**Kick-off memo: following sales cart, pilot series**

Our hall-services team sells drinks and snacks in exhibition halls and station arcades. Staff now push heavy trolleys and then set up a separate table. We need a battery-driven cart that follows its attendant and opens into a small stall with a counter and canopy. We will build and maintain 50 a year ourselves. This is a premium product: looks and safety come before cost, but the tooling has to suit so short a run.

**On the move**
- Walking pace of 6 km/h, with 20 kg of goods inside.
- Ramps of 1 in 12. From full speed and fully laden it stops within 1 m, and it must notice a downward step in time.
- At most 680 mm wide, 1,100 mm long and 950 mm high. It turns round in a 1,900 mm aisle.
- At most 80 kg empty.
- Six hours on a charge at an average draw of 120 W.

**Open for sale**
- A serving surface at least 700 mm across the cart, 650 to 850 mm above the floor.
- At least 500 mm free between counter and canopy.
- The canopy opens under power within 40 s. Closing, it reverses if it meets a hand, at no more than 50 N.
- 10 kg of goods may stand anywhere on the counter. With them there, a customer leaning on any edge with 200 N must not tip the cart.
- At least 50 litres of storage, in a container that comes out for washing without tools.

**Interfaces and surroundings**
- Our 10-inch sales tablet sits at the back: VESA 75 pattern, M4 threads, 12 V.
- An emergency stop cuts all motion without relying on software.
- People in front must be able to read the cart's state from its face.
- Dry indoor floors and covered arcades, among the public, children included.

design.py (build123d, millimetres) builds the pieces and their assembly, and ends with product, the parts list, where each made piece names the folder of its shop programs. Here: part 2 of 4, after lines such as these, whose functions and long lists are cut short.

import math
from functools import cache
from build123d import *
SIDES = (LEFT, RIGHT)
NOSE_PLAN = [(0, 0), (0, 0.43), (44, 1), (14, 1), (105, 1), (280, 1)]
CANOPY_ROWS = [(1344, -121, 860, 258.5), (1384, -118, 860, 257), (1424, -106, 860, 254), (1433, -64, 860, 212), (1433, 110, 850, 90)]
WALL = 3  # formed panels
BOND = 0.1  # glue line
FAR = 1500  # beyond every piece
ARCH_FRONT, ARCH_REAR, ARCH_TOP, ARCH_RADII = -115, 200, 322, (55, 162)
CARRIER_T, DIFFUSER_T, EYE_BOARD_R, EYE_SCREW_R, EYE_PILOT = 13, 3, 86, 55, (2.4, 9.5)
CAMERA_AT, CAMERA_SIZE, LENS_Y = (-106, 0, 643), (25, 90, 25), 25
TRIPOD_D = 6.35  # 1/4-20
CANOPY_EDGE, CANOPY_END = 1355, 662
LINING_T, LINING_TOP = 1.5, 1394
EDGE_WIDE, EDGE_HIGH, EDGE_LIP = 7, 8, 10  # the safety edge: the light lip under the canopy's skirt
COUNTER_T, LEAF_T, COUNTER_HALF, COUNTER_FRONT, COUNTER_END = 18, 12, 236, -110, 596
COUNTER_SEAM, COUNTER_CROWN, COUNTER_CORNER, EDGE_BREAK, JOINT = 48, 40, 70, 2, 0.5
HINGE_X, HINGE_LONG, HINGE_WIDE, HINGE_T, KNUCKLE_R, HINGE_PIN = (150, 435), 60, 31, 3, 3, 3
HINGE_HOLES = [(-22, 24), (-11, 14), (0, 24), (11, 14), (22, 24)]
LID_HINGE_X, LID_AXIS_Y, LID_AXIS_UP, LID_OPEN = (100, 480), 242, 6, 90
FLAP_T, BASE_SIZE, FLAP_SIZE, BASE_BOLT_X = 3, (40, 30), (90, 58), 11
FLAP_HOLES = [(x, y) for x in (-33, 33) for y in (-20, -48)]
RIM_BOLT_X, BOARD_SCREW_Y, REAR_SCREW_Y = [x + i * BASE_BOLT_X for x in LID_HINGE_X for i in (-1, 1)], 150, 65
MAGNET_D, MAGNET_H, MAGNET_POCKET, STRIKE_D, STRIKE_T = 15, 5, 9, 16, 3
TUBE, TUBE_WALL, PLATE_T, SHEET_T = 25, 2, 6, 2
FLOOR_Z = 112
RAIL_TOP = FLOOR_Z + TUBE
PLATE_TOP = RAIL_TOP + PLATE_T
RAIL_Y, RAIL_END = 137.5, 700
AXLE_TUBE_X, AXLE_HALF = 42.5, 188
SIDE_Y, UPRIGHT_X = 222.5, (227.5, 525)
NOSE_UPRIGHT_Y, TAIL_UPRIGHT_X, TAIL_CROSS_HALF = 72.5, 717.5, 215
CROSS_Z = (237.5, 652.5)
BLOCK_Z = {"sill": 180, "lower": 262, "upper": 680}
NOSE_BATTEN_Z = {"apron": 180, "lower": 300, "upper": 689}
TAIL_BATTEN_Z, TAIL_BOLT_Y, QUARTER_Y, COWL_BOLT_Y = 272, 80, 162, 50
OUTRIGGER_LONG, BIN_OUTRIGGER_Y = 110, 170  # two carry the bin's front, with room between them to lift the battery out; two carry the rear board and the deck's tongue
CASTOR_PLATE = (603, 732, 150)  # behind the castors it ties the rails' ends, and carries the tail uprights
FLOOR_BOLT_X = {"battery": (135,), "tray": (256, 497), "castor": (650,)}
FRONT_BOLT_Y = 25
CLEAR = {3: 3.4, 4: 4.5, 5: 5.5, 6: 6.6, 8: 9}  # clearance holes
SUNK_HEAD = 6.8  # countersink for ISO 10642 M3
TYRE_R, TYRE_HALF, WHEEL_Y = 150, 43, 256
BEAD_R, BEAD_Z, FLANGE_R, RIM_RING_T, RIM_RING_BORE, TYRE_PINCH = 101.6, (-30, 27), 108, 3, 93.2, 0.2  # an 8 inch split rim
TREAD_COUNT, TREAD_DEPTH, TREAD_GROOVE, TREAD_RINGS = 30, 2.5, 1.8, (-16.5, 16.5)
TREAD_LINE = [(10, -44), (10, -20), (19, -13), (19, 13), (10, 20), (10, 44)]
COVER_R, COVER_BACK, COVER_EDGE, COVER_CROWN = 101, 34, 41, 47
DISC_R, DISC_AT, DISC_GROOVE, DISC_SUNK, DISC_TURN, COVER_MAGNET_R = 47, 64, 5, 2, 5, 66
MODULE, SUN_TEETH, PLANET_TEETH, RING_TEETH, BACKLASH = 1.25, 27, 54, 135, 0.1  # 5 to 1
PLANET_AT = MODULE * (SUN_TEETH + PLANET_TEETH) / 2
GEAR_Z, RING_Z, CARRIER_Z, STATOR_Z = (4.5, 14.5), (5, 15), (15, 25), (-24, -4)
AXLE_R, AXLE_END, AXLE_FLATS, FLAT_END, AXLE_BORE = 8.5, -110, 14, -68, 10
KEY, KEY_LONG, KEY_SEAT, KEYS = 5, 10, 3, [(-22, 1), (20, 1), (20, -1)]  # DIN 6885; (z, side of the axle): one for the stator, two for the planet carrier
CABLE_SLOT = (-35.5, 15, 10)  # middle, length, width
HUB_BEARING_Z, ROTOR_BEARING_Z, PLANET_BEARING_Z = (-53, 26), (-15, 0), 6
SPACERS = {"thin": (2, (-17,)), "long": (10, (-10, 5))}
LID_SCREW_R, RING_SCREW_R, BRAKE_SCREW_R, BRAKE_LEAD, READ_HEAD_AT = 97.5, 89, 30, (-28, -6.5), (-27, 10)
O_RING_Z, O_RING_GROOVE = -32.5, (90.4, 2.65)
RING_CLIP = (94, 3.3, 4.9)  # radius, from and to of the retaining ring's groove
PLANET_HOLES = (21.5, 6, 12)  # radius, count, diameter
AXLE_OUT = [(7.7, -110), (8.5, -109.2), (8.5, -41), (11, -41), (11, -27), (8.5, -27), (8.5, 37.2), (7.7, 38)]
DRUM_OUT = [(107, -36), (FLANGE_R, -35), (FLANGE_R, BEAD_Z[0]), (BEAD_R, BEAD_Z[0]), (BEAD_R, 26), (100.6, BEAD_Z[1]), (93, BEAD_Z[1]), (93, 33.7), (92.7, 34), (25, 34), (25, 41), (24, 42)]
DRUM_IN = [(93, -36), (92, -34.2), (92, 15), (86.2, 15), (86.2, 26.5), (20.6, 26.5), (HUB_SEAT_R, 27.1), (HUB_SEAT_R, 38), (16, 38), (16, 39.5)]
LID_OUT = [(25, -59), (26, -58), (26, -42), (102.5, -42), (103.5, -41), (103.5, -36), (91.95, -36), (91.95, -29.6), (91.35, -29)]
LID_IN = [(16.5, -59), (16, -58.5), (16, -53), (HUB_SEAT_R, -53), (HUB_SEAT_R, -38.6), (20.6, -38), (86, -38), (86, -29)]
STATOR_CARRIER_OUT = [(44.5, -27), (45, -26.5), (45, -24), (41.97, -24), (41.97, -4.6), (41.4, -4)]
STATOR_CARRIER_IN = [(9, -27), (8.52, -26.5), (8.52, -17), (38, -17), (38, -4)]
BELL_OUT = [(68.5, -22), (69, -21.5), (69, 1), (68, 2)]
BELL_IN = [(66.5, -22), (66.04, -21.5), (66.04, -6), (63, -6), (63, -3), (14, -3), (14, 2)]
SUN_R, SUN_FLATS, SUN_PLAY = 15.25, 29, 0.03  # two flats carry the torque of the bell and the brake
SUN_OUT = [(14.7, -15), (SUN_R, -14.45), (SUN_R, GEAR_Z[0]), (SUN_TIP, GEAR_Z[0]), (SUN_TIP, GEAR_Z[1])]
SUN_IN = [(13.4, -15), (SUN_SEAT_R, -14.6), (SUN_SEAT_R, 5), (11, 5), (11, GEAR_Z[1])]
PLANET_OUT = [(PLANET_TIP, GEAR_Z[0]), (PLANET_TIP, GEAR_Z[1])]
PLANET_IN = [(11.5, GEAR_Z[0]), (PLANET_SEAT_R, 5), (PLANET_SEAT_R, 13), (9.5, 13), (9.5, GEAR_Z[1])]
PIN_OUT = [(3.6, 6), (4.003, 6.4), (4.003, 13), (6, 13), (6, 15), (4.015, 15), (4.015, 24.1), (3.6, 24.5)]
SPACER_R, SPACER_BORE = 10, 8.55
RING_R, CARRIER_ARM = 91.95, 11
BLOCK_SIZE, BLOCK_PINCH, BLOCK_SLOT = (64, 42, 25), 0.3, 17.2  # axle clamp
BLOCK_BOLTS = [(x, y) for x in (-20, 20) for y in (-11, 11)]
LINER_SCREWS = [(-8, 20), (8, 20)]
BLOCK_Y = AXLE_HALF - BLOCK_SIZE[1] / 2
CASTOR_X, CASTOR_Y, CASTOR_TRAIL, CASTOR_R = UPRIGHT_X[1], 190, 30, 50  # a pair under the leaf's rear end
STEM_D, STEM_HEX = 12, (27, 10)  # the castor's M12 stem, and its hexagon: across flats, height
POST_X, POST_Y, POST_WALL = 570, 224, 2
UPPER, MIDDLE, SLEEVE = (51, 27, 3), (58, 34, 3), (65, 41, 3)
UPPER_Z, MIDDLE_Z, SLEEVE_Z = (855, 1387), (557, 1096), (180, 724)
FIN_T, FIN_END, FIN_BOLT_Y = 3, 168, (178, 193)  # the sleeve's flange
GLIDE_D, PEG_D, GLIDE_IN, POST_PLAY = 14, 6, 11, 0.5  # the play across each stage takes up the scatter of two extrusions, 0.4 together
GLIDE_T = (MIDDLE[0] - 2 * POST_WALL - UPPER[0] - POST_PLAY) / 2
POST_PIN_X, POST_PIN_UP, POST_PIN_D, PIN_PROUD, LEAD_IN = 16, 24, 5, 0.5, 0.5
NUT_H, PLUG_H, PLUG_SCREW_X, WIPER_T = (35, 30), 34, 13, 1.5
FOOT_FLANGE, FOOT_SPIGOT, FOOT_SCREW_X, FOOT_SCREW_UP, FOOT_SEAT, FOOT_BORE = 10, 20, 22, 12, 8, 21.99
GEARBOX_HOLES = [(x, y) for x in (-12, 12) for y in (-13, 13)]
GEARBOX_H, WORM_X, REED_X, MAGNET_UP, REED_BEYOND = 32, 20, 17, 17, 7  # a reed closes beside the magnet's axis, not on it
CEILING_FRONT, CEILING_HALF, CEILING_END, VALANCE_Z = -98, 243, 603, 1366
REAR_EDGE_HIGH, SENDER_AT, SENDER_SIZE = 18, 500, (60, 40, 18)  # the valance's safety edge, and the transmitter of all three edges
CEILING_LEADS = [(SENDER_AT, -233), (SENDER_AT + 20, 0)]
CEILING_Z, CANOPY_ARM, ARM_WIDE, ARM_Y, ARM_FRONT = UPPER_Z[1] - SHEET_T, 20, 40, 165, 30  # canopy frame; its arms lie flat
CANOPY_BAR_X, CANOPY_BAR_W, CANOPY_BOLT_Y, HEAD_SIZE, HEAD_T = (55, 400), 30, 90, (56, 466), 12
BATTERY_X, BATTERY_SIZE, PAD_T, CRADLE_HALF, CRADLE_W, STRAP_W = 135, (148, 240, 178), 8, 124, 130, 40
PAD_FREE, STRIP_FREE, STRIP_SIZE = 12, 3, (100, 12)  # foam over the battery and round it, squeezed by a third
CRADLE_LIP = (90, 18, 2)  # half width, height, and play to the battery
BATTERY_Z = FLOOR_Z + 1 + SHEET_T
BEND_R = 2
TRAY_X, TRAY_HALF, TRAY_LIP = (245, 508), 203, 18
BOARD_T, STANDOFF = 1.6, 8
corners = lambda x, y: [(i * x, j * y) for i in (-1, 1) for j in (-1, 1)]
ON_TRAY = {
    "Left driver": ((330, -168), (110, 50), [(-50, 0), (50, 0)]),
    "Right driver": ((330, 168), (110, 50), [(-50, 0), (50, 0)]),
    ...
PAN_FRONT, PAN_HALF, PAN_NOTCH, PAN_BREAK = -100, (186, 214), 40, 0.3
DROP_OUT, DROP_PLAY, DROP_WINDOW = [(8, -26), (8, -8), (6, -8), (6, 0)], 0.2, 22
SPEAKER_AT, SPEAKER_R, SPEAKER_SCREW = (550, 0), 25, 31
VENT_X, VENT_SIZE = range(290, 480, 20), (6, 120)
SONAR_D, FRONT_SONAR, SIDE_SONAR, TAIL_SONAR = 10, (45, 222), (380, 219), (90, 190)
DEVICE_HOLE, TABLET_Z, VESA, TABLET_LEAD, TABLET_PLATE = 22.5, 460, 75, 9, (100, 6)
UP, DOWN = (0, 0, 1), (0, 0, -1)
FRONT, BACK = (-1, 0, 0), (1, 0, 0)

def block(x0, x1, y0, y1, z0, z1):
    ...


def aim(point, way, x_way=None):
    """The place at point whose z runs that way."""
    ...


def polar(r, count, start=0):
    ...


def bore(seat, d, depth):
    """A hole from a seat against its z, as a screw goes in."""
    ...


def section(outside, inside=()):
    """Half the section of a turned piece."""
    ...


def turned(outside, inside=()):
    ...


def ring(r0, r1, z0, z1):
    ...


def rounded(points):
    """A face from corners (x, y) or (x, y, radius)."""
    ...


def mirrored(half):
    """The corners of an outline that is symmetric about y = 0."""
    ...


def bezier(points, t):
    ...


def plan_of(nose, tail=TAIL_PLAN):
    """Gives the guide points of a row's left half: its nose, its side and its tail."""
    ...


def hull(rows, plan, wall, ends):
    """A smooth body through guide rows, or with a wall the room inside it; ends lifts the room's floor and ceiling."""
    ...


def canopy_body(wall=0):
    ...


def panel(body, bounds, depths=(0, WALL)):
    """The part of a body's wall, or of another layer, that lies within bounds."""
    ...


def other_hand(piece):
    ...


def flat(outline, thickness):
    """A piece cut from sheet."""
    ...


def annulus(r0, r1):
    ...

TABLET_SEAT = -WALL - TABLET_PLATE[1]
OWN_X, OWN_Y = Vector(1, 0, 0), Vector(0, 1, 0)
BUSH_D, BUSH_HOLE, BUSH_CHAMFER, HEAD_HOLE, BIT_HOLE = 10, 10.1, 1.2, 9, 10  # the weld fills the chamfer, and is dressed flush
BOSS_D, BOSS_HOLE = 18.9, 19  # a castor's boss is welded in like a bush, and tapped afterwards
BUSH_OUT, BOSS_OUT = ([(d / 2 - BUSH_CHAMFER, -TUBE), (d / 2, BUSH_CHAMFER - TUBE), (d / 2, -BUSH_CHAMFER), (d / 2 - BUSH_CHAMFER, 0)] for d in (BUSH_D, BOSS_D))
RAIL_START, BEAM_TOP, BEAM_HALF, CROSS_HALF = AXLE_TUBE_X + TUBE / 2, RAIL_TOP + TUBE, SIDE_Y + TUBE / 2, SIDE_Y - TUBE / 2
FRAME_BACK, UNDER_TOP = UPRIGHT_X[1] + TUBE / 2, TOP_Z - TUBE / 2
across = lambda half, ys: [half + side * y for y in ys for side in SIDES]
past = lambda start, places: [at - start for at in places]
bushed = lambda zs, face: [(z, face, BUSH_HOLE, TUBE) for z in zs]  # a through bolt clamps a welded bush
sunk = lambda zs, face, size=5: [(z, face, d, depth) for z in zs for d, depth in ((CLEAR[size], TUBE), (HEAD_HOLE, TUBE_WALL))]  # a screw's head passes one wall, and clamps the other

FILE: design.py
TUBES = {
    "Axle tube": (2 * AXLE_HALF, bushed(across(AXLE_HALF, [FRONT_BOLT_Y]), OWN_X)),
    "Floor rail": (RAIL_END - RAIL_START, bushed(past(RAIL_START, sum(FLOOR_BOLT_X.values(), ())), OWN_X)),
    "Cross beam": (2 * BEAM_HALF, []),
    "Castor beam": (2 * BEAM_HALF, [(z, OWN_X, BOSS_HOLE, TUBE) for z in across(BEAM_HALF, [CASTOR_Y])]),
    "Upright": (UNDER_TOP - BEAM_TOP, sunk(past(BEAM_TOP, BLOCK_Z.values()), OWN_Y)),
    "Cross tube": (2 * CROSS_HALF, bushed(across(CROSS_HALF, FIN_BOLT_Y), OWN_Y) + [(z, OWN_Y, BIT_HOLE, TUBE) for z in across(CROSS_HALF, [TAIL_BOLT_Y, QUARTER_Y])]),  # a long bit passes through to the tail's screws
    "Stringer": (UPRIGHT_X[1] - UPRIGHT_X[0] - TUBE, [(40, -OWN_X, CLEAR[3], TUBE_WALL)]),
    "Bearer": (2 * CROSS_HALF, [(40, -OWN_X, CLEAR[3], TUBE_WALL)]),
    "Outrigger": (OUTRIGGER_LONG, sunk([POST_X - FRAME_BACK], -OWN_X, 4)),
    "Top cross tube": (2 * CROSS_HALF, sunk(across(CROSS_HALF, [BOARD_SCREW_Y]), -OWN_X, 4)),
    "Top rail": (FRAME_BACK + RAIL_START, bushed(past(-RAIL_START, RIM_BOLT_X), OWN_X)),
    "Nose upright": (UNDER_TOP - PLATE_TOP, sunk(past(PLATE_TOP, NOSE_BATTEN_Z.values()), OWN_X)),
    "Tail upright": (CROSS_Z[1] - TUBE / 2 - PLATE_TOP, sunk([TAIL_BATTEN_Z - PLATE_TOP], -OWN_X)),
    "Tail cross tube": (2 * TAIL_CROSS_HALF, sunk(across(TAIL_CROSS_HALF, [TAIL_BOLT_Y, QUARTER_Y]), -OWN_Y) + sunk(across(TAIL_CROSS_HALF, [COWL_BOLT_Y]), -OWN_X)),
    "Tie": (TAIL_UPRIGHT_X - TUBE / 2 - FRAME_BACK, [(80, OWN_X, CLEAR[3], TUBE)]),  # the hole vents it while it is welded
    "Canopy arm": (POST_X + HEAD_SIZE[0] / 2 - 5 - ARM_FRONT, []),
}
TUBE_R = 2
RAIL_BEVEL = 25  # the top rail's front end clears the rim's corner
BEVEL_AT = TUBE / 2 * math.tan(math.radians(RAIL_BEVEL))


def tube(name, size=TUBE, wide=None):
    length, holes = TUBES[name]
    wide = wide or size
    with BuildPart() as part:
        with BuildSketch():
            RectangleRounded(size, wide, TUBE_R)
            Rectangle(size - 2 * TUBE_WALL, wide - 2 * TUBE_WALL, mode=Mode.SUBTRACT)
        extrude(amount=length)
        for z, face, d, depth in holes:
            add(bore(aim(face * size / 2 + (0, 0, z), face), d, depth), mode=Mode.SUBTRACT)
    return part.part


@cache
def make_bush():
    return turned(BUSH_OUT, [(CLEAR[5] / 2, -TUBE), (CLEAR[5] / 2, 0)])


@cache
def make_castor_boss():
    return turned(BOSS_OUT, [(STEM_D / 2 + LEAD_IN, -TUBE), (STEM_D / 2, LEAD_IN - TUBE), (STEM_D / 2, 0)])


@cache
def make_axle_tube():
    return tube("Axle tube")


@cache
def make_floor_rail():
    return tube("Floor rail")


@cache
def make_cross_beam():
    return tube("Cross beam")


@cache
def make_castor_beam():
    return tube("Castor beam")


@cache
def make_upright():
    return tube("Upright")


@cache
def make_cross_tube():
    return tube("Cross tube")


@cache
def make_stringer():
    return tube("Stringer")


@cache
def make_bearer():
    return tube("Bearer")


@cache
def make_outrigger():
    return tube("Outrigger")


@cache
def make_top_cross_tube():
    return tube("Top cross tube")


@cache
def make_top_rail():
    with BuildPart() as part:
        add(tube("Top rail"))
        split(bisect_by=Plane(Pos(0, 0, BEVEL_AT) * Rot(RAIL_BEVEL, 0, 0)), keep=Keep.TOP)
    return part.part


@cache
def make_nose_upright():
    return tube("Nose upright")


@cache
def make_tail_upright():
    return tube("Tail upright")


@cache
def make_tail_cross_tube():
    return tube("Tail cross tube")


@cache
def make_tie():
    return tube("Tie")


@cache
def make_canopy_arm():
    return tube("Canopy arm", CANOPY_ARM, ARM_WIDE)


# ---- Plates and sheet
def pierced(outline, holes, slots=()):
    """An outline with round holes (x, y, diameter) and slots along y (x, y, width, length)."""
    with BuildSketch() as sketch:
        add(outline)
        for x, y, d in holes:
            with Locations((x, y)):
                Circle(d / 2, mode=Mode.SUBTRACT)
        for x, y, wide, long in slots:
            with Locations((x, y)):
                SlotOverall(long, wide, rotation=90, mode=Mode.SUBTRACT)
    return sketch.sketch.face()


def oblong(x0, x1, half, r=2):
    return rounded(mirrored([(x0, half, r), (x1, half, r)]))


def floor_bolts(where):
    return [(x, side * RAIL_Y) for x in FLOOR_BOLT_X[where] for side in SIDES]


sized = lambda points, d: [(x, y, d) for x, y in points]
FRONT_BOLTS = corners(AXLE_TUBE_X, FRONT_BOLT_Y)
AXLE_BOLTS = [(x, side * BLOCK_Y + y) for side in SIDES for x, y in BLOCK_BOLTS]
PAN_SCREWS = [(SPEAKER_AT[0], side * SPEAKER_SCREW) for side in SIDES]
TRAY_SCREWS = [(x + dx, y + dy) for (x, y), _, holes in ON_TRAY.values() for dx, dy in holes]
HEAD_SCREWS = [(POST_X + i * PLUG_SCREW_X, side * POST_Y) for side in SIDES for i in (-1, 1)]
CEILING_SCREWS = [(x, side * CANOPY_BOLT_Y) for x in (*CANOPY_BAR_X, POST_X) for side in SIDES]
STANDOFF_HOLE, KEY_HOLE = 4.2, 9  # through the floor pan a key reaches the axle clamps' bolts


def axle_plate_outline():
    return pierced(oblong(-RAIL_START, RAIL_START, AXLE_HALF), sized(FRONT_BOLTS, CLEAR[5]) + sized(AXLE_BOLTS, CLEAR[8]))


@cache
def make_axle_plate():
    return flat(axle_plate_outline(), PLATE_T)


def castor_plate_outline():
    return pierced(oblong(*CASTOR_PLATE), sized(floor_bolts("castor"), CLEAR[5]))


@cache
def make_castor_plate():
    return flat(castor_plate_outline(), PLATE_T)


def pan_outline():
    narrow, wide, step = *PAN_HALF, ARCH_REAR + 10
    notch = [(CASTOR_X - PAN_NOTCH, wide, 5), (CASTOR_X - PAN_NOTCH, CASTOR_Y - PAN_NOTCH, 30), (CASTOR_X + PAN_NOTCH, CASTOR_Y - PAN_NOTCH, 30), (CASTOR_X + PAN_NOTCH, wide, 5)]
    outline = rounded(mirrored([(PAN_FRONT, 110, 30), (-74, narrow, 10), (step, narrow, 3), (step, wide, 5), *notch, (650, wide, 30), (RAIL_END - 6, 150, 30)]))
    bolts = FRONT_BOLTS + [p for where in FLOOR_BOLT_X for p in floor_bolts(where)]
    grille = [(SPEAKER_AT[0] + x, y) for x, y in [(0, 0), *polar(14, 6)]]
    holes = sized(bolts, CLEAR[5]) + sized(PAN_SCREWS, CLEAR[3]) + sized(grille, 9) + sized(AXLE_BOLTS, KEY_HOLE)
    return pierced(outline, holes, [(x, 0, *VENT_SIZE) for x in VENT_X])


@cache
def make_floor_pan():  # a hand that lifts the robot meets it, so its cut edges are broken on both faces
    with BuildPart() as part:
        extrude(pan_outline(), amount=SHEET_T, dir=UP)
        chamfer(part.faces().filter_by(Plane.XY).edges(), PAN_BREAK)
    return part.part


def head_plate_outline():
    return oblong(POST_X - HEAD_SIZE[0] / 2, POST_X + HEAD_SIZE[0] / 2, HEAD_SIZE[1] / 2, 5)


@cache
def make_head_plate():
    with BuildPart() as part:
        extrude(head_plate_outline(), amount=HEAD_T, dir=UP)
        with Locations(HEAD_SCREWS):
            Hole(CLEAR[6] / 2)
        with Locations(CEILING_SCREWS[-2:]):
            Hole(2.5)  # M5
    return part.part


BAR_LONG, BAR_HOLES = 2 * (ARM_Y + ARM_WIDE / 2 + 5), [(0, side * CANOPY_BOLT_Y) for side in SIDES]


@cache
def make_canopy_bar():
    with BuildPart() as part:
        Box(CANOPY_BAR_W, BAR_LONG, HEAD_T, align=(Align.CENTER, Align.CENTER, Align.MIN))
        with Locations(BAR_HOLES):
            Hole(CLEAR[5] / 2)
    return part.part


def ceiling_outline(end=CEILING_END - BEND_R - SHEET_T):
    shoulder, post_x, post_y = CEILING_FRONT + COUNTER_CROWN, POST_X - UPPER[0] / 2 - 1, POST_Y - UPPER[1] / 2 - 1
    with BuildSketch() as sketch:
        with BuildLine():
            ThreePointArc((shoulder, -CEILING_HALF), (CEILING_FRONT, 0), (shoulder, CEILING_HALF))
            Polyline(mirrored([(shoulder, CEILING_HALF), (post_x, CEILING_HALF), (post_x, post_y), (end, post_y)]))
        make_face()
        fillet(sketch.vertices().group_by(Axis.X)[0], COUNTER_CORNER + 10)
    return pierced(sketch.sketch.face(), sized(CEILING_SCREWS, CLEAR[5]) + sized(CEILING_LEADS, 9))


@cache
def make_ceiling():
    """Its rear edge is folded down, and closes the back of the canopy."""
    half, x = POST_Y - UPPER[1] / 2 - 1, CEILING_END - SHEET_T / 2
    with BuildPart() as part:
        extrude(ceiling_outline(), amount=SHEET_T, dir=UP)
        with BuildSketch(Plane.XZ):
            with BuildLine():
                FilletPolyline((x - 10, SHEET_T / 2), (x, SHEET_T / 2), (x, VALANCE_Z - CEILING_Z), radius=BEND_R + SHEET_T / 2)
            trace(line_width=SHEET_T)
        extrude(amount=half, both=True)
    return part.part


# Bent pieces: half the middle line of the sheet (y, z) from the middle outward, the ends along x, and holes (x, y, diameter)
WEB_Y, MIDDLE_OF = CRADLE_HALF - SHEET_T / 2, SHEET_T / 2
STRAP_Z = BATTERY_Z + BATTERY_SIZE[2] + PAD_T
HAT_HOLES = sized(floor_bolts("battery"), CLEAR[5])
BENT = {
    "Battery cradle": ([(WEB_Y, BATTERY_Z - MIDDLE_OF), (WEB_Y, RAIL_TOP + MIDDLE_OF), (RAIL_Y + TUBE / 2, RAIL_TOP + MIDDLE_OF)], (BATTERY_X - CRADLE_W / 2, BATTERY_X + CRADLE_W / 2), HAT_HOLES),
    "Battery strap": ([(WEB_Y, STRAP_Z + MIDDLE_OF), (WEB_Y, RAIL_TOP + 3 * MIDDLE_OF), (RAIL_Y + TUBE / 2, RAIL_TOP + 3 * MIDDLE_OF)], (BATTERY_X - STRAP_W / 2, BATTERY_X + STRAP_W / 2), HAT_HOLES),
    "Tray": ([(TRAY_HALF, RAIL_TOP + MIDDLE_OF), (TRAY_HALF, RAIL_TOP + TRAY_LIP)], TRAY_X, sized(floor_bolts("tray"), CLEAR[5]) + sized(TRAY_SCREWS, STANDOFF_HOLE)),
}


def bent(name):
    half, (x0, x1), holes = BENT[name]
    with BuildPart() as part:
        with BuildSketch(Plane.YZ.offset(x0)):
            with BuildLine():
                FilletPolyline([*[(-y, z) for y, z in half[::-1]], *half], radius=BEND_R + SHEET_T / 2)
            trace(line_width=SHEET_T)
        extrude(amount=x1 - x0, dir=BACK)
        add([bore(Pos(x, y, RAIL_TOP + 10), d, 12) for x, y, d in holes], mode=Mode.SUBTRACT)
    return part.part


@cache
def make_battery_cradle():
    """Lips at both ends of its floor keep the battery from sliding."""
    half, high, play = CRADLE_LIP
    x, floor = BATTERY_SIZE[0] / 2 + play + MIDDLE_OF, BATTERY_Z - MIDDLE_OF
    with BuildPart() as part:
        add(bent("Battery cradle"))
        with BuildSketch(Plane.XZ):
            with BuildLine():
                FilletPolyline([(BATTERY_X + dx, floor + dz) for dx, dz in ((-x, high), (-x, 0), (x, 0), (x, high))], radius=BEND_R + SHEET_T / 2)
            trace(line_width=SHEET_T)
        extrude(amount=half, both=True)
    return part.part


@cache
def make_battery_strap():
    return bent("Battery strap")


@cache
def make_tray():
    return bent("Tray")


@cache
def make_battery_pad():
    return flat(oblong(2 - STRAP_W / 2, STRAP_W / 2 - 2, 100, 4), PAD_FREE)


@cache
def make_battery_strip():
    long, high = STRIP_SIZE
    return flat(oblong(-high / 2, high / 2, long / 2), STRIP_FREE)


# ---- Wheels
@cache
def make_tyre():
    """Its beads are squeezed between the drum's flange and the rim ring."""
    lip, seat = FLANGE_R + 0.3, BEAD_R - TYRE_PINCH
    shoulder = [(TYRE_R - 6, TYRE_HALF - 1), (TYRE_R - 18, TYRE_HALF - 1), (TYRE_R - 20, TYRE_HALF), (lip + 1, TYRE_HALF), (lip, TYRE_HALF - 1)]
    bead = [(lip, BEAD_Z[1] + TYRE_PINCH), (seat, BEAD_Z[1] + TYRE_PINCH), (seat, BEAD_Z[0] - TYRE_PINCH), (lip, BEAD_Z[0] - TYRE_PINCH)]
    floor_ends = [(TYRE_R - 11.5, side * (TYRE_HALF + 2)) for side in SIDES]
    with BuildPart() as groove:
        with BuildSketch(Plane.XZ):
            with BuildLine():
                ThreePointArc(floor_ends[0], (TYRE_R - TREAD_DEPTH, 0), floor_ends[1])
                Polyline(floor_ends[0], (TYRE_R + 3, -TYRE_HALF - 2), (TYRE_R + 3, TYRE_HALF + 2), floor_ends[1])
            make_face()
        revolve(axis=Axis.Z, revolution_arc=360 / TREAD_COUNT)
        line = [(t + TREAD_GROOVE / 2, z) for t, z in TREAD_LINE] + [(t - TREAD_GROOVE / 2, z) for t, z in TREAD_LINE[::-1]]
        extrude(Plane.YZ * rounded(line), amount=TYRE_R + 2, dir=BACK, mode=Mode.INTERSECT)
    with BuildPart() as part:
        with BuildSketch(Plane.XZ) as casing:
            with BuildLine():
                ThreePointArc((shoulder[0][0], -shoulder[0][1]), (TYRE_R, 0), shoulder[0])
                Polyline(*shoulder, *bead, *[(r, -z) for r, z in shoulder[::-1]])
            make_face()
            fillet(casing.vertices().group_by(Axis.X)[-1], 10)
            with Locations([(TYRE_R, z) for z in TREAD_RINGS]):
                Rectangle(2 * TREAD_DEPTH + 4, TREAD_GROOVE, mode=Mode.SUBTRACT)
        revolve(axis=Axis.Z)
        with PolarLocations(0, TREAD_COUNT):
            add(groove.part, mode=Mode.SUBTRACT)
    return part.part


COVER_MAGNETS = polar(COVER_MAGNET_R, 3, DISC_TURN + 60)  # they pull on strikes that are bonded to the drum, and these key the cover


@cache
def make_wheel_cover():
    def dome(sunk):
        with BuildPart() as solid:
            with BuildSketch(Plane.XZ):
                with BuildLine():
                    TangentArc((0, COVER_CROWN - sunk), (COVER_R, COVER_EDGE - sunk), tangent=(1, 0))
                    Polyline((COVER_R, COVER_EDGE - sunk), (COVER_R, COVER_BACK), (0, COVER_BACK), (0, COVER_CROWN - sunk))
                make_face()
            revolve(axis=Axis.Z)
        return solid.part

    with BuildPart() as discs:
        with BuildSketch():
            with PolarLocations(DISC_AT, 3, DISC_TURN):
                Circle(DISC_R)
        extrude(amount=COVER_CROWN)
        add(dome(DISC_SUNK), mode=Mode.INTERSECT)
    with BuildPart() as part:
        add(dome(0))
        with BuildSketch():
            with PolarLocations(DISC_AT, 3, DISC_TURN):
                Circle(DISC_R + DISC_GROOVE)
        extrude(amount=COVER_CROWN + 1, mode=Mode.SUBTRACT)
        fillet([e for e in part.edges().filter_by(Axis.Z) if math.hypot(e.center().X, e.center().Y) > COVER_R - 0.1], 1)
        add(discs.part)
        with BuildSketch(Plane.XY.offset(COVER_BACK)):  # bridges at the bottom of the grooves
            with PolarLocations(DISC_AT - 8, 3, DISC_TURN):
                Rectangle(8, 2 * (DISC_R + DISC_GROOVE) + 2)
        extrude(amount=2.4)
        add(ring(0, 26, COVER_BACK, 42.4), mode=Mode.SUBTRACT)
        for d, depth in ((STRIKE_D + 0.6, STRIKE_T), (MAGNET_D + 0.4, STRIKE_T + MAGNET_H)):
            add([bore(aim((x, y, COVER_BACK), DOWN), d, depth) for x, y in COVER_MAGNETS], mode=Mode.SUBTRACT)
    return part.part


LID_SCREWS, RING_SCREWS, BRAKE_SCREWS = polar(LID_SCREW_R, 6), polar(RING_SCREW_R, 3, 30), polar(BRAKE_SCREW_R, 3)
LID_THREAD = (11.5, 14)  # tapped and drilled depth, for the lid and the rim ring


@cache
def make_drum():
    with BuildPart() as part:
        revolve(section([*DRUM_OUT, (0, DRUM_OUT[-1][1])], [*DRUM_IN, (0, DRUM_IN[-1][1])]), Axis.Z)
        add(ring(0, *RING_CLIP), mode=Mode.SUBTRACT)
        add([bore(aim((x, y, DRUM_OUT[0][1]), DOWN), 4, LID_THREAD[0]) for x, y in LID_SCREWS], mode=Mode.SUBTRACT)  # M4
        add([bore(Pos(x, y, BEAD_Z[1]), 4, LID_THREAD[0]) for x, y in LID_SCREWS], mode=Mode.SUBTRACT)  # M4
        with Locations([(x, y, COVER_BACK) for x, y in RING_SCREWS]):
            CounterSinkHole(CLEAR[3] / 2, SUNK_HEAD / 2, COVER_BACK - RING_Z[1], 90)
    return part.part


@cache
def make_rim_ring():  # the rim's outer flange, which comes off to change the tyre
    return flat(pierced(annulus(RIM_RING_BORE, FLANGE_R), sized(LID_SCREWS, CLEAR[4])), RIM_RING_T)


@cache
def make_hub_lid():
    with BuildPart() as part:
        revolve(section(LID_OUT, LID_IN), Axis.Z)
        add(ring(O_RING_GROOVE[0], RING_R + 1, O_RING_Z - O_RING_GROOVE[1] / 2, O_RING_Z + O_RING_GROOVE[1] / 2), mode=Mode.SUBTRACT)
        with Locations(LID_SCREWS):
            Hole(CLEAR[4] / 2)
    return part.part


AXLE_BORE_END, AXLE_MOUTH = -33, 0.6  # the bore opens into the dry body, and the hub breathes through it; its mouth is chamfered for the cables


@cache
def make_axle():
    with BuildPart() as part:
        revolve(section(AXLE_OUT, [(AXLE_BORE / 2 + AXLE_MOUTH, AXLE_END), (AXLE_BORE / 2, AXLE_END + AXLE_MOUTH), (AXLE_BORE / 2, AXLE_BORE_END), (0, AXLE_BORE_END + 3), (0, AXLE_OUT[-1][1])]), Axis.Z)
        add([block(i * AXLE_FLATS / 2, i * 20, -20, 20, AXLE_END, FLAT_END) for i in (-1, 1)], mode=Mode.SUBTRACT)
        for z, side in KEYS:
            with BuildSketch(Plane.YZ.offset(side * (AXLE_R - KEY_SEAT))):
                with Locations((0, z)):
                    SlotCenterToCenter(KEY_LONG, KEY, rotation=90)
            extrude(amount=side * 10, mode=Mode.SUBTRACT)
        with BuildSketch(Plane.YZ.offset(-1)):
            with Locations((0, CABLE_SLOT[0])):
                SlotOverall(*CABLE_SLOT[1:], rotation=90)
        extrude(amount=-12, mode=Mode.SUBTRACT)
    return part.part


KEYWAY_TOP = AXLE_R - KEY_SEAT + KEY + 0.3

@cache
def make_stator_carrier():
    with BuildPart() as part:
        revolve(section(STATOR_CARRIER_OUT, STATOR_CARRIER_IN), Axis.Z)
        add(block(0, KEYWAY_TOP, -KEY / 2, KEY / 2, -FAR, FAR), mode=Mode.SUBTRACT)
        with Locations(BRAKE_SCREWS):
            Hole(CLEAR[3] / 2)
        with Locations(BRAKE_LEAD):
            Hole(4)
    return part.part


def sun_seat(play=SUN_PLAY):
    """The bore that fits the sun shaft's two flats."""
    with BuildSketch() as sketch:
        Circle(SUN_R + play)
        Rectangle(FAR, SUN_FLATS + 2 * play, mode=Mode.INTERSECT)
    return sketch.sketch.face()


@cache
def make_rotor_bell():
    with BuildPart() as part:
        revolve(section(BELL_OUT, BELL_IN), Axis.Z)
        extrude(sun_seat(), amount=10, both=True, mode=Mode.SUBTRACT)
    return part.part


def tooth_half(teeth, r, thinner):
    """Half the angle of a 20 degree involute tooth at radius r."""
    base, involute = MODULE * teeth / 2 * math.cos(math.radians(20)), lambda a: math.tan(a) - a
    return (math.pi / 2 - thinner / MODULE) / teeth + involute(math.radians(20)) - involute(math.acos(min(base / r, 1)))


def toothed(teeth):
    """The outline of a spur gear, with a tooth on +x."""
    pitch = MODULE * teeth / 2
    root, tip = pitch - 1.25 * MODULE, pitch + MODULE
    foot = max(pitch * math.cos(math.radians(20)), root + 0.3)
    at = lambda k, way, r: Vector(r, 0).rotate(Axis.Z, 360 * k / teeth + way * math.degrees(tooth_half(teeth, r, BACKLASH)))
    edges = []
    for k in range(teeth):
        for way in (-1, 1):
            edges += [Edge.make_line(at(k, way, root), at(k, way, foot)), Edge.make_three_point_arc(at(k, way, foot), at(k, way, pitch), at(k, way, tip + 0.1))]
        edges += [Edge.make_line(at(k, -1, tip + 0.1), at(k, 1, tip + 0.1)), Edge.make_line(at(k, 1, root), at(k + 1, -1, root))]
    return Face(Wire(edges))


def spur(outside, inside, teeth):
    with BuildPart() as part:
        revolve(section(outside, inside), Axis.Z)
        extrude(Plane.XY.offset(GEAR_Z[0]) * annulus(0, 50).cut(toothed(teeth)).face(), amount=GEAR_Z[1] - GEAR_Z[0], dir=UP, mode=Mode.SUBTRACT)
    return part.part


@cache
def make_sun_shaft():
    with BuildPart() as part:
        add(spur(SUN_OUT, SUN_IN, SUN_TEETH))
        add([block(-20, 20, side * SUN_FLATS / 2, side * 20, SUN_OUT[0][1], BELL_OUT[-1][1]) for side in SIDES], mode=Mode.SUBTRACT)
    return part.part


@cache
def make_planet():
    with BuildPart() as part:
        add(spur(PLANET_OUT, PLANET_IN, PLANET_TEETH))
        with PolarLocations(*PLANET_HOLES[:2]):
            Hole(PLANET_HOLES[2] / 2)
    return part.part


RING_PITCH = MODULE * RING_TEETH / 2
RING_TIP = RING_PITCH - MODULE
RING_OUT, RING_IN = [(RING_R, RING_Z[0]), (RING_R, RING_Z[1] - 0.5), (RING_R - 0.5, RING_Z[1])], [(RING_TIP, RING_Z[0]), (RING_TIP, RING_Z[1])]


def ring_teeth():
    """The corners of the ring gear's opening, with a tooth on +x."""
    radii = (RING_TIP - 0.05, RING_PITCH, RING_PITCH + 1.25 * MODULE)
    turns = [(r, 2 * math.pi * (k + 0.5) / RING_TEETH + way * tooth_half(RING_TEETH, r, -BACKLASH)) for k in range(RING_TEETH) for way in (-1, 1) for r in radii[::-way]]
    return [(r * math.cos(a), r * math.sin(a)) for r, a in turns]


@cache
def make_ring_gear():
    with BuildPart() as part:
        revolve(section(RING_OUT, RING_IN), Axis.Z)
        extrude(rounded(ring_teeth()), amount=20, dir=UP, mode=Mode.SUBTRACT)
        with Locations(RING_SCREWS):
            Hole(1.5)  # M3
    return part.part


def carrier_outline():
    with BuildSketch() as sketch:
        Circle(22)
        with PolarLocations(PLANET_AT / 2, 3):
            SlotCenterToCenter(PLANET_AT, 2 * CARRIER_ARM)
        fillet([v for v in sketch.vertices() if abs(math.hypot(v.X, v.Y) - 22) < 0.01 and abs(v.Y) > 0.01], 8)
    return sketch.sketch.face()


CARRIER_BORE = 16.97  # pressed on: the fit carries the 30 N m of reaction without backlash, and the two keys alone bear it at 75 MPa


@cache
def make_planet_carrier():
    with BuildPart() as part:
        extrude(carrier_outline(), amount=CARRIER_Z[1] - CARRIER_Z[0], dir=UP)
        Hole(CARRIER_BORE / 2)
        add(block(-KEYWAY_TOP, KEYWAY_TOP, -KEY / 2, KEY / 2, -FAR, FAR), mode=Mode.SUBTRACT)
        with PolarLocations(PLANET_AT, 3):
            Hole(4)
    return part.part


@cache
def make_planet_pin():
    return turned(PIN_OUT)


@cache
def make_thin_spacer():
    return ring(SPACER_BORE, SPACER_R, 0, SPACERS["thin"][0])


@cache
def make_long_spacer():
    return ring(SPACER_BORE, SPACER_R, 0, SPACERS["long"][0])


LINER_THREAD = (9, 12)


@cache
def make_axle_clamp():  # the wheel lies toward -y
    with BuildPart() as part:
        Box(*BLOCK_SIZE, align=(Align.CENTER, Align.CENTER, Align.MIN))
        Box(BLOCK_SLOT, FAR, 2 * (AXLE_FLATS - BLOCK_PINCH), mode=Mode.SUBTRACT)
        with Locations(BLOCK_BOLTS):
            Hole(4)  # M8
        add([bore(aim((x, -BLOCK_SIZE[1] / 2, z), (0, -1, 0)), 4, LINER_THREAD[0]) for x, z in LINER_SCREWS], mode=Mode.SUBTRACT)  # M4
    return part.part


# ---- Posts: each piece stands on z = 0, and +y points to the robot's middle
def profile(size, grow=0):
    long, wide, r = size
    return rounded([(i * (long / 2 + grow), j * (wide / 2 + grow), max(r + grow, 0.5)) for i, j in ((-1, -1), (1, -1), (1, 1), (-1, 1))])


def faces_of(size, z):
    """A seat in the middle of each face of a profile."""
    return [aim((x * size[0] / 2, y * size[1] / 2, z), (x, y, 0)) for x, y in ((-1, 0), (1, 0), (0, -1), (0, 1))]


def pin_seats(size, z):
    return [aim((i * POST_PIN_X, size[1] / 2, z), OWN_Y) for i in (-1, 1)]


tall = lambda span: span[1] - span[0]
PEG_R = PEG_D / 2 + 0.04
STOP_Z = MIDDLE_Z[0] + GLIDE_IN + GLIDE_D / 2 + PEG_R - SLEEVE_Z[0]
FOOT_SCREW_SEATS = [aim((i * FOOT_SCREW_X, SLEEVE[1] / 2, FOOT_SCREW_UP), OWN_Y) for i in (-1, 1)]
FIN_SEATS = [aim((FIN_T - SLEEVE[0] / 2, POST_Y - y, z - SLEEVE_Z[0]), OWN_X) for z in CROSS_Z for y in FIN_BOLT_Y]
# (seat, diameter, depth) of each hole
POST_HOLES = {
    "upper": [*[(s, PEG_D, 4) for s in faces_of(UPPER, GLIDE_IN)], *[(s, POST_PIN_D, UPPER[1]) for z in (POST_PIN_UP, tall(UPPER_Z) - POST_PIN_UP) for s in pin_seats(UPPER, z)]],
    "middle": [*[(s, PEG_D, 4) for z in (GLIDE_IN, tall(MIDDLE_Z) - GLIDE_IN) for s in faces_of(MIDDLE, z)], *[(s, POST_PIN_D, MIDDLE[1]) for s in pin_seats(MIDDLE, POST_PIN_UP)]],
    "sleeve": [*[(s, PEG_D, 4) for s in (*faces_of(SLEEVE, tall(SLEEVE_Z) - GLIDE_IN), faces_of(SLEEVE, STOP_Z)[3])], *[(s, CLEAR[4], 4) for s in FOOT_SCREW_SEATS], *[(s, CLEAR[5], 4) for s in FIN_SEATS]],
}


def sleeve_profile():
    x, y, r = SLEEVE[0] / 2, SLEEVE[1] / 2, SLEEVE[2]
    return rounded([(-x, -y, r), (x, -y, r), (x, y, r), (FIN_T - x, y, 1), (FIN_T - x, POST_Y - FIN_END, 1), (-x, POST_Y - FIN_END, 1)])


def post_tube(outline, size, span, holes):
    with BuildPart() as part:
        extrude(outline, amount=tall(span), dir=UP)
        extrude(profile(size, -POST_WALL), amount=tall(span), dir=UP, mode=Mode.SUBTRACT)
        add([bore(*hole) for hole in holes], mode=Mode.SUBTRACT)
    return part.part


@cache
def make_upper_stage():
    return post_tube(profile(UPPER), UPPER, UPPER_Z, POST_HOLES["upper"])


@cache
def make_middle_stage():
    return post_tube(profile(MIDDLE), MIDDLE, MIDDLE_Z, POST_HOLES["middle"])


@cache
def make_left_sleeve():
    return post_tube(sleeve_profile(), SLEEVE, SLEEVE_Z, POST_HOLES["sleeve"])


@cache
def make_right_sleeve():
    return other_hand(make_left_sleeve())


peg_out = lambda long: [(GLIDE_D / 2, -GLIDE_T), (GLIDE_D / 2, 0), (PEG_R, 0), (PEG_R, long - 0.3), (PEG_R - 0.3, long)]
GLIDE_OUT, STOP_PEG_OUT = peg_out(POST_WALL - 0.1), peg_out(POST_WALL + GLIDE_T)


@cache
def make_glide():
    return turned(GLIDE_OUT)


@cache
def make_stop_peg():  # pressed in from outside; the middle stage's glide meets it
    return turned(STOP_PEG_OUT)


def wiper_outline(outer, inner):
    return profile(outer).cut(profile(inner, -0.2)).face()


@cache
def make_upper_wiper():
    return flat(wiper_outline(MIDDLE, UPPER), WIPER_T)


@cache
def make_lower_wiper():
    return flat(wiper_outline(SLEEVE, MIDDLE), WIPER_T)


PLUG_PLAY, PLUG_THREAD, FOOT_THREAD = -POST_WALL - 0.25, (14, 18), (9.5, 12.5)  # 0.25 a side takes up the extrusions' scatter


def plug(size, height, pin_z, leading=-1):
    with BuildPart() as part:
        extrude(profile(size, PLUG_PLAY), amount=height, dir=UP)
        chamfer(part.edges().group_by(Axis.Z)[leading], LEAD_IN)
        add([bore(seat, POST_PIN_D, size[1]) for seat in pin_seats(size, pin_z)], mode=Mode.SUBTRACT)
    return part.part


@cache
def make_head_plug():
    with BuildPart() as part:
        add(plug(UPPER, PLUG_H, PLUG_H - POST_PIN_UP, 0))
        with Locations([(i * PLUG_SCREW_X, 0, PLUG_H) for i in (-1, 1)]):
            Hole(3, PLUG_THREAD[0])  # M6
    return part.part


@cache
def make_post_foot():
    with BuildPart() as part:
        extrude(profile(SLEEVE), amount=FOOT_FLANGE, dir=DOWN)
        extrude(profile(SLEEVE, PLUG_PLAY), amount=FOOT_SPIGOT, dir=UP)
        with Locations((0, 0, FOOT_SPIGOT)):
            CounterBoreHole(9, FOOT_BORE / 2, FOOT_SEAT)  # bearing 608
        chamfer(part.edges().group_by(Axis.Z)[-1], LEAD_IN)
        add([bore(aim((x, y, -FOOT_FLANGE), DOWN), 4, FOOT_THREAD[0]) for x, y in GEARBOX_HOLES], mode=Mode.SUBTRACT)  # M4
        add([bore(seat * Pos(0, 0, PLUG_PLAY), 4, FOOT_THREAD[0]) for seat in FOOT_SCREW_SEATS], mode=Mode.SUBTRACT)  # M4
    return part.part


# ---- Circuit boards, bare
def tray_board(name):
    _, (long, wide), holes = ON_TRAY[name]
    return flat(pierced(oblong(-long / 2, long / 2, wide / 2), sized(holes, 3.2)), BOARD_T)


@cache
def make_power_board():
    return tray_board("Power board")


@cache
def make_control_board():
    return tray_board("Control board")


@cache
def make_lift_board():
    return tray_board("Lift board")


EYE_PLUG = (-40, 0)


@cache
def make_eye_board():
    return flat(pierced(annulus(0, EYE_BOARD_R), sized(polar(EYE_SCREW_R, 3), 3.2)), BOARD_T)


# ---- Bought: standard parts
def screw(d, length, head, socket):
    with BuildPart() as part:
        revolve(section([(0.38 * d, -length), (d / 2, 0.12 * d - length), (d / 2, 0), *head]), Axis.Z)
        with BuildSketch(Plane.XY.offset(head[-1][1])):
            RegularPolygon(socket / 2, 6, major_radius=False)
        extrude(amount=-0.55 * head[-1][1], mode=Mode.SUBTRACT)
    return part.part


@cache
def make_cap_screw(d, length):  # ISO 4762
    head, socket = {3: (5.5, 2.5), 4: (7, 3), 5: (8.5, 4), 6: (10, 5), 8: (13, 6)}[d]
    return screw(d, length, [(head / 2, 0), (head / 2, 0.9 * d), (0.45 * head, d)], socket)


@cache
def make_button_screw(d, length):  # ISO 7380
    head, socket = {3: (5.7, 2), 4: (7.6, 2.5), 5: (9.5, 3), 6: (10.5, 4)}[d]
    return screw(d, length, [(head / 2, 0), (head / 2, 0.08 * d), (0.45 * head, 0.22 * d), (0.38 * d, 0.55 * d)], socket)


@cache
def make_sunk_screw(d, length):  # ISO 10642
    with BuildPart() as part:
        revolve(section([(0.38 * d, -length), (d / 2, 0.12 * d - length), (d / 2, -0.62 * d), (1.12 * d, 0)]), Axis.Z)
        with BuildSketch():
            RegularPolygon(d / 3, 6, major_radius=False)
        extrude(amount=-0.37 * d, mode=Mode.SUBTRACT)
    return part.part


@cache
def make_spring_pin(length):  # ISO 8752
    r = POST_PIN_D / 2
    return turned([(r - 0.4, 0), (r, 1), (r, length - 1), (r - 0.4, length)], [(r - 1, 0), (r - 1, length)])


@cache
def make_camera_screw():
    return screw(TRIPOD_D, 44.5, [(7, 0), (7, 1.2), (5, 1.6), (4, 4)], 4)


def pointed(d, length, head):
    with BuildPart() as part:
        revolve(section([(0.1 * d, -length), (d / 2, 0.9 * d - length), *head]), Axis.Z)
        with Locations((0, 0, head[-1][1])):
            Box(d, 0.2 * d, 0.6 * d, mode=Mode.SUBTRACT)
            Box(0.2 * d, d, 0.6 * d, mode=Mode.SUBTRACT)
    return part.part


@cache
def make_tapping_screw(d, length):
    return pointed(d, length, [(d / 2, 0), (0.95 * d, 0), (0.95 * d, 0.48 * d), (0.62 * d, 0.83 * d)])


@cache
def make_lock_nut(d):  # ISO 7040
    flats, metal, high = {3: (5.5, 2.4, 4), 5: (8, 4.7, 6.2), 8: (13, 6.8, 9.2)}[d]
    with BuildPart() as part:
        with BuildSketch():
            RegularPolygon(flats / 2, 6, major_radius=False)
        extrude(amount=metal)
        Cylinder(0.45 * flats, high, align=(Align.CENTER, Align.CENTER, Align.MIN))
        Hole(d / 2)
    return part.part


BEARINGS = {6203: (17, 24.4, 40, 12), 6803: (17, 19.9, 26, 5), 608: (8, 12.5, 22, 7)}  # bore, inner ring, outside, width


@cache
def make_inner_ring(number):
    d, shoulder, _, wide = BEARINGS[number]
    return ring(d / 2, shoulder / 2, 0, wide)


@cache
def make_outer_ring(number):
    _, shoulder, outside, wide = BEARINGS[number]
    return ring(shoulder / 2 + 0.2, outside / 2, 0, wide)


@cache
def make_round(r0, r1, z0, z1):
    """Inserts, standoffs, pins, magnets, seals, pads and motor rings."""
    return ring(r0, r1, z0, z1)


@cache
def make_o_ring():
    with BuildPart() as part:
        Torus(91, 1)
    return part.part


def unit(solids, holes=()):
    """The outside of a bought unit."""
    with BuildPart() as part:
        add(solids)
        if holes:
            add(list(holes), mode=Mode.SUBTRACT)
    return part.part


@cache
def make_end_plug(size, wide=None):
    x, y = size / 2, (wide or size) / 2
    bore_x, bore_y = x - TUBE_WALL, y - TUBE_WALL
    return unit([flat(oblong(-x, x, y, TUBE_R), 3), block(-bore_x, bore_x, -bore_y, bore_y, -12, 0)], [block(2 - bore_x, bore_x - 2, 2 - bore_y, bore_y - 2, -12, 0)])


@cache
def make_grommet():
    return turned([(TABLET_LEAD / 2, TABLET_SEAT), (TABLET_LEAD / 2, 0), (7, 0), (6, 2)], [(2.5, TABLET_SEAT), (2.5, 2)])


@cache
def make_wave_spring():
    return ring(AXLE_R + 0.1, 11.5, CARRIER_Z[1], HUB_BEARING_Z[1])


@cache
def make_retaining_ring():
    r, low, _ = RING_CLIP
    return unit([ring(r - 5, r, low, low + 1.55)], [block(0, r, -8, 8, low, low + 2)])


@cache
def make_key():
    return unit([block(0, KEY, -KEY / 2, KEY / 2, -KEY_LONG / 2, KEY_LONG / 2)])


# ---- Bought: units
STATOR_LEAD = (-48, 0, -31)


@cache
def make_stator():
    return unit([ring(42, 60, *STATOR_Z), block(STATOR_LEAD[0] - 9, STATOR_LEAD[0], -8, 8, -35, STATOR_Z[0])])


@cache
def make_brake():
    return unit([ring(18.2, 36.5, -17, -4)], [bore(aim((x, y, -17), DOWN), 3, 8) for x, y in BRAKE_SCREWS])


@cache
def make_brake_hub():
    return unit([ring(0, 18.1, -14, -6)], [flat(sun_seat(), 10).moved(Pos(0, 0, -15))])


@cache
def make_read_head():
    x, y = READ_HEAD_AT
    return unit([block(x - 7, x + 7, y - 6, y + 6, -35.5, -27)])


GEARBOX_Z, MOTOR_END, SPINDLE_Z = SLEEVE_Z[0] - FOOT_FLANGE - GEARBOX_H / 2, 100, (FLOOR_Z, 650)
WIND_HEX = (6, 14)  # across flats, length: without power the post is wound by this end of its spindle
OUTPUT_HALF, SPINDLE_FLAT, CLIP_T = 16.5, 3.5, 0.7
CLIP_Z = GEARBOX_Z - OUTPUT_HALF - CLIP_T  # the clip under the gearbox keeps the spindle in when the canopy is pulled up
BEARING_Z = SLEEVE_Z[0] + FOOT_SPIGOT - FOOT_SEAT
HOLLOW_START = MIDDLE_Z[0] + 18


@cache
def make_lift_motor():
    half = GEARBOX_H / 2
    motor = bore(aim((WORM_X, MOTOR_END, 0), OWN_Y), GEARBOX_H - 1, MOTOR_END - 10)
    return unit([block(-22, WORM_X + 12, -18, 18, -half, half), motor], [ring(0, 8, -half, half), ring(0, 10.05, -5.05, 5.05), *[bore(Pos(x, y, half), CLEAR[4], GEARBOX_H) for x, y in GEARBOX_HOLES]])


@cache
def make_lift_output():
    return unit([ring(0, 7.95, -OUTPUT_HALF, OUTPUT_HALF), ring(0, 10, -5, 5)], [ring(0, 4.02, -20, 20).cut(block(SPINDLE_FLAT + 0.02, 5, -5, 5, -20, 20))])


@cache
def make_spindle():
    low, high, shoulder = *SPINDLE_Z, BEARING_Z + BEARINGS[608][3]
    hexagon = flat(rounded(polar(WIND_HEX[0] / math.sqrt(3), 6, 30)), WIND_HEX[1]).moved(Pos(0, 0, low))
    return unit([turned([(4, low + WIND_HEX[1]), (4, shoulder), (6, shoulder), (6, high)]), hexagon], [block(SPINDLE_FLAT, 5, -5, 5, low, GEARBOX_Z + 18), ring(3, 5, CLIP_Z - 0.05, CLIP_Z + CLIP_T), block(4, 7, -1.5, 1.5, shoulder + 10, high)])


@cache
def make_spindle_clip():  # DIN 6799
    return unit([ring(3, 6, 0, CLIP_T)], [block(0, 7, -2.65, 2.65, 0, CLIP_T)])


@cache
def make_hollow_spindle():
    collar = UPPER_Z[0] + NUT_H[1]
    return unit([turned([(9, HOLLOW_START), (9, collar), (11, collar), (11, collar + 6)], [(6.1, HOLLOW_START), (6.1, collar + 6)]), block(4.1, 7, -1.45, 1.45, HOLLOW_START, HOLLOW_START + 30)])


NUT_FACE = MIDDLE[1] / 2 + PLUG_PLAY


@cache
def make_lower_nut():
    pockets = [bore(aim((i * REED_X, NUT_FACE, MAGNET_UP), (0, 1, 0)), 5.95, 3) for i in (-1, 1)]
    return unit([plug(MIDDLE, NUT_H[0], POST_PIN_UP)], [*pockets, ring(0, 6.05, 0, NUT_H[0]), ring(0, 9.05, HOLLOW_START - MIDDLE_Z[0], NUT_H[0])])


@cache
def make_upper_nut():
    return unit([plug(UPPER, NUT_H[1], POST_PIN_UP)], [ring(0, 9.05, 0, NUT_H[1])])


@cache
def make_reed_switch():
    return unit([block(-11.5, 11.5, -7, 7, 0, 6)])


CASTOR_DROP = RAIL_TOP - CASTOR_R


@cache
def make_castor_base():
    flats, high = STEM_HEX
    hexagon = flat(rounded(polar(flats / math.sqrt(3), 6, 30)), high).moved(Pos(0, 0, -high))
    return unit([turned([(STEM_D / 2, 0), (STEM_D / 2, TUBE - 1), (STEM_D / 2 - 1, TUBE)]), hexagon, turned([(12, -25), (12, -22), (8, -22), (8, -15), (32, -15), (32, -high)])])


@cache
def make_castor_fork():
    with BuildPart() as part:
        with BuildSketch(Plane.XZ):
            with Locations((CASTOR_TRAIL, -CASTOR_DROP)):
                Circle(13)
            Polygon((-24, -18), (CASTOR_TRAIL - 11, -CASTOR_DROP - 6), (CASTOR_TRAIL + 13, -CASTOR_DROP), (24, -18), align=None)
        extrude(amount=21, both=True)
        Box(FAR, 35, FAR, mode=Mode.SUBTRACT)
        add([ring(8.05, 33, -21.9, -15.1), bore(aim((CASTOR_TRAIL, 24, -CASTOR_DROP), OWN_Y), 12, 48)])
    return part.part


@cache
def make_castor_wheel():
    with BuildPart() as part:
        revolve(Plane.XZ * rounded([(6.05, -17.3), (14, -17.3), (16, -12), (36, -12), (38, -16), (CASTOR_R, -16, 7), (CASTOR_R, 16, 7), (38, 16), (36, 12), (16, 12), (14, 17.3), (6.05, 17.3)]), Axis.Z)
    return part.part


def hinge_half(way, knuckles, others):
    """A flap and its knuckles; the pin lies along x."""
    half, barrel = HINGE_LONG / 2, lambda x0, x1, d: bore(aim((x1, 0, 0), BACK), d, x1 - x0)
    with BuildPart() as part:
        extrude(rounded([(-half, 0), (half, 0), (half, way * HINGE_WIDE, 4), (-half, way * HINGE_WIDE, 4)]), amount=HINGE_T, dir=DOWN)
        add([barrel(x0 - 0.1, x1 + 0.1, 2 * KNUCKLE_R + 0.4) for x0, x1 in others], mode=Mode.SUBTRACT)
        add([barrel(x0, x1, 2 * KNUCKLE_R) for x0, x1 in knuckles])
        add(barrel(-half, half, HINGE_PIN if way > 0 else HINGE_PIN + 0.1), mode=Mode.ADD if way > 0 else Mode.SUBTRACT)
        with Locations([(x, way * y) for x, y in HINGE_HOLES]):
            CounterSinkHole(CLEAR[3] / 2, 1.12 * 3, HINGE_T, 90)
    return part.part


OUTER_KNUCKLES, INNER_KNUCKLE = [(-HINGE_LONG / 2, -15), (15, HINGE_LONG / 2)], [(-14.9, 14.9)]


@cache
def make_fixed_flap():
    return hinge_half(1, OUTER_KNUCKLES, INNER_KNUCKLE)


@cache
def make_moving_flap():
    return hinge_half(-1, INNER_KNUCKLE, OUTER_KNUCKLES)


LID_KNUCKLE, LID_PIN, LID_LUG = 11, 5, 9
lid_barrel = lambda x0, x1, d: bore(aim((x1, 0, 0), BACK), d, x1 - x0)


@cache
def make_lid_hinge_base():
    """The pin lies along x; the bar behind it stops the flap's lugs, and its tongue the lid's edge."""
    (long, wide), half, low, high = BASE_SIZE, FLAP_SIZE[0] / 2, -LID_AXIS_UP, FLAP_T - LID_AXIS_UP
    return unit([block(-long / 2, long / 2, -wide, LID_LUG, low, high), lid_barrel(-long / 2, long / 2, LID_KNUCKLE), lid_barrel(-half, half, LID_PIN), block(-half, half, LID_LUG - FLAP_T, LID_LUG, low, 0),
                 block(-long / 2, long / 2, LID_LUG - FLAP_T, LID_LUG, 0, LID_AXIS_Y - COUNTER_HALF)],
                [bore(Pos(i * BASE_BOLT_X, SIDE_Y - LID_AXIS_Y, high), CLEAR[5], FLAP_T) for i in (-1, 1)])


@cache
def make_lid_hinge_flap():
    half, wide, gap, low, high = FLAP_SIZE[0] / 2, FLAP_SIZE[1], BASE_SIZE[0] / 2 + 0.1, -LID_AXIS_UP, FLAP_T - LID_AXIS_UP
    plate = flat(rounded([(-half, 0), (-half, -wide, 4), (half, -wide, 4), (half, 0)]), FLAP_T).moved(Pos(0, 0, low))
    return unit([plate, lid_barrel(-half, half, LID_KNUCKLE), block(-half, half, -FLAP_T, 0, 0, LID_LUG)],
                [block(-gap, gap, -BASE_SIZE[1] - 0.5, 10, -10, 10), lid_barrel(-half, half, LID_PIN + 0.1), *[bore(Pos(x, y, high), 3, FLAP_T) for x, y in FLAP_HOLES]])


@cache
def make_safety_edge():
    """It hangs under the skirt's trimmed edge, and its lip is bonded inside the lining."""
    _, front, rear, half = bezier(CANOPY_ROWS, (CANOPY_EDGE - CANOPY_ROWS[0][0]) / (len(CANOPY_ROWS) - 1) / (CANOPY_ROWS[1][0] - CANOPY_ROWS[0][0]))
    band = lambda *rows: hull([(CANOPY_EDGE + z, front + inward, rear, half - inward) for z, inward in rows], plan_of(NOSE_PLAN), 0, None)
    with BuildPart() as part:
        add(band((-EDGE_HIGH, 1.5), (-EDGE_HIGH, 0), (0, 0)))
        add(band((0, WALL + LINING_T + BOND), (EDGE_LIP, WALL + LINING_T + 1)))
        add(band((-EDGE_HIGH - 1, EDGE_WIDE - 1), (EDGE_LIP + 1, EDGE_WIDE + 0.5)), mode=Mode.SUBTRACT)
        split(bisect_by=Plane.YZ.offset(CANOPY_END), keep=Keep.BOTTOM)
    return part.part


@cache
def make_arch_safety_edge():
    """It lines the canopy's open rear end, which comes down round the cowl."""
    return panel(canopy_body, (CANOPY_END - EDGE_WIDE + BOND, CANOPY_END, -FAR, FAR, CANOPY_EDGE + EDGE_LIP + BOND, FAR), (WALL + BOND, WALL + EDGE_WIDE))


@cache
def make_rear_safety_edge():
    half, face = POST_Y - UPPER[1] / 2 - 12, CEILING_END - SHEET_T
    return unit([block(CEILING_END - EDGE_WIDE, CEILING_END, -half, half, VALANCE_Z - REAR_EDGE_HIGH, VALANCE_Z), block(face - 2, face, -half, half, VALANCE_Z, VALANCE_Z + EDGE_LIP)])


@cache
def make_edge_transmitter():
    long, wide, high = SENDER_SIZE
    return flat(oblong(-long / 2, long / 2, wide / 2, 4), high)


BATTERY_POLES = {"plus": (50, 85), "minus": (50, -60), "charge": (50, 20)}
POLE_H = 6


@cache
def make_battery():
    long, wide, high = BATTERY_SIZE
    case = flat(oblong(-long / 2, long / 2, wide / 2, 8), high)
    return unit([case.chamfer(2.5, None, case.edges().group_by(Axis.Z)[0]), *[bore(Pos(x, y, high + POLE_H), 16, POLE_H) for x, y in BATTERY_POLES.values()]])


CASE = {"Left driver": (86, 50, 26), "Right driver": (86, 50, 26), "Computer": (58, 96, 34), "Contactor": (42, 40, 44), "Fuse holder": (24, 54, 24), "Charge fuse": (24, 54, 20), "Logic fuse": (54, 24, 20), "Edge receiver": (36, 36, 22)}


@cache
def make_tray_unit(name):
    long, wide, high = CASE[name]
    return unit([tray_board(name), flat(oblong(-long / 2, long / 2, wide / 2 - 0.5, 3), high)])


@cache
def make_camera():
    long, wide, high = CAMERA_SIZE
    with BuildPart() as part:
        with BuildSketch(Plane.YZ):
            RectangleRounded(wide, high, 8)
        extrude(amount=long / 2, both=True)
        add([bore(aim((-long / 2 - 1, side * LENS_Y, 0), FRONT), 10, 2) for side in SIDES])
        add(bore(Pos(0, 0, high / 2), TRIPOD_D, 8), mode=Mode.SUBTRACT)
    return part.part


SONAR_BACK = -14


@cache
def make_sonar():
    return unit([ring(0, SONAR_D / 2, -7, 0), block(-9, 9, -9, 9, SONAR_BACK, -6)])


def eared(body, ear):
    return unit([body, flat(oblong(-5, 5, ear + 5, 4), 2)], [bore(Pos(0, side * ear, 2), CLEAR[3], 2) for side in SIDES])


@cache
def make_drop_sensor():
    return turned(DROP_OUT)


@cache
def make_speaker():
    return eared(turned([(SPEAKER_R, 0), (SPEAKER_R, 5), (14, 12), (14, 19)]), SPEAKER_SCREW)


DEVICE_BACK, DEVICE_SHANK = -40, [(10, -40), (10, -14), (11, -14), (11, 0), (15, 0)]  # M22 x 1


@cache
def make_stop_button():
    return turned([*DEVICE_SHANK, (15, 8), (9, 9), (9, 16), (20, 17), (20, 23), (13, 28)])


@cache
def make_isolator():
    return unit([turned([*DEVICE_SHANK, (15, 10), (13, 12)]), block(-15, 15, -3, 3, 10, 24)])


@cache
def make_charge_socket():
    return unit([turned([*DEVICE_SHANK, (15, 4), (13, 4), (13, 6), (14.5, 6), (14.5, 8), (13, 9)]), block(11, 18, -5, 5, 2, 9)])


@cache
def make_release_button():
    return turned([*DEVICE_SHANK, (15, 5), (13.5, 7), (11, 7), (11, 5)])


TABLET_BACK = 8
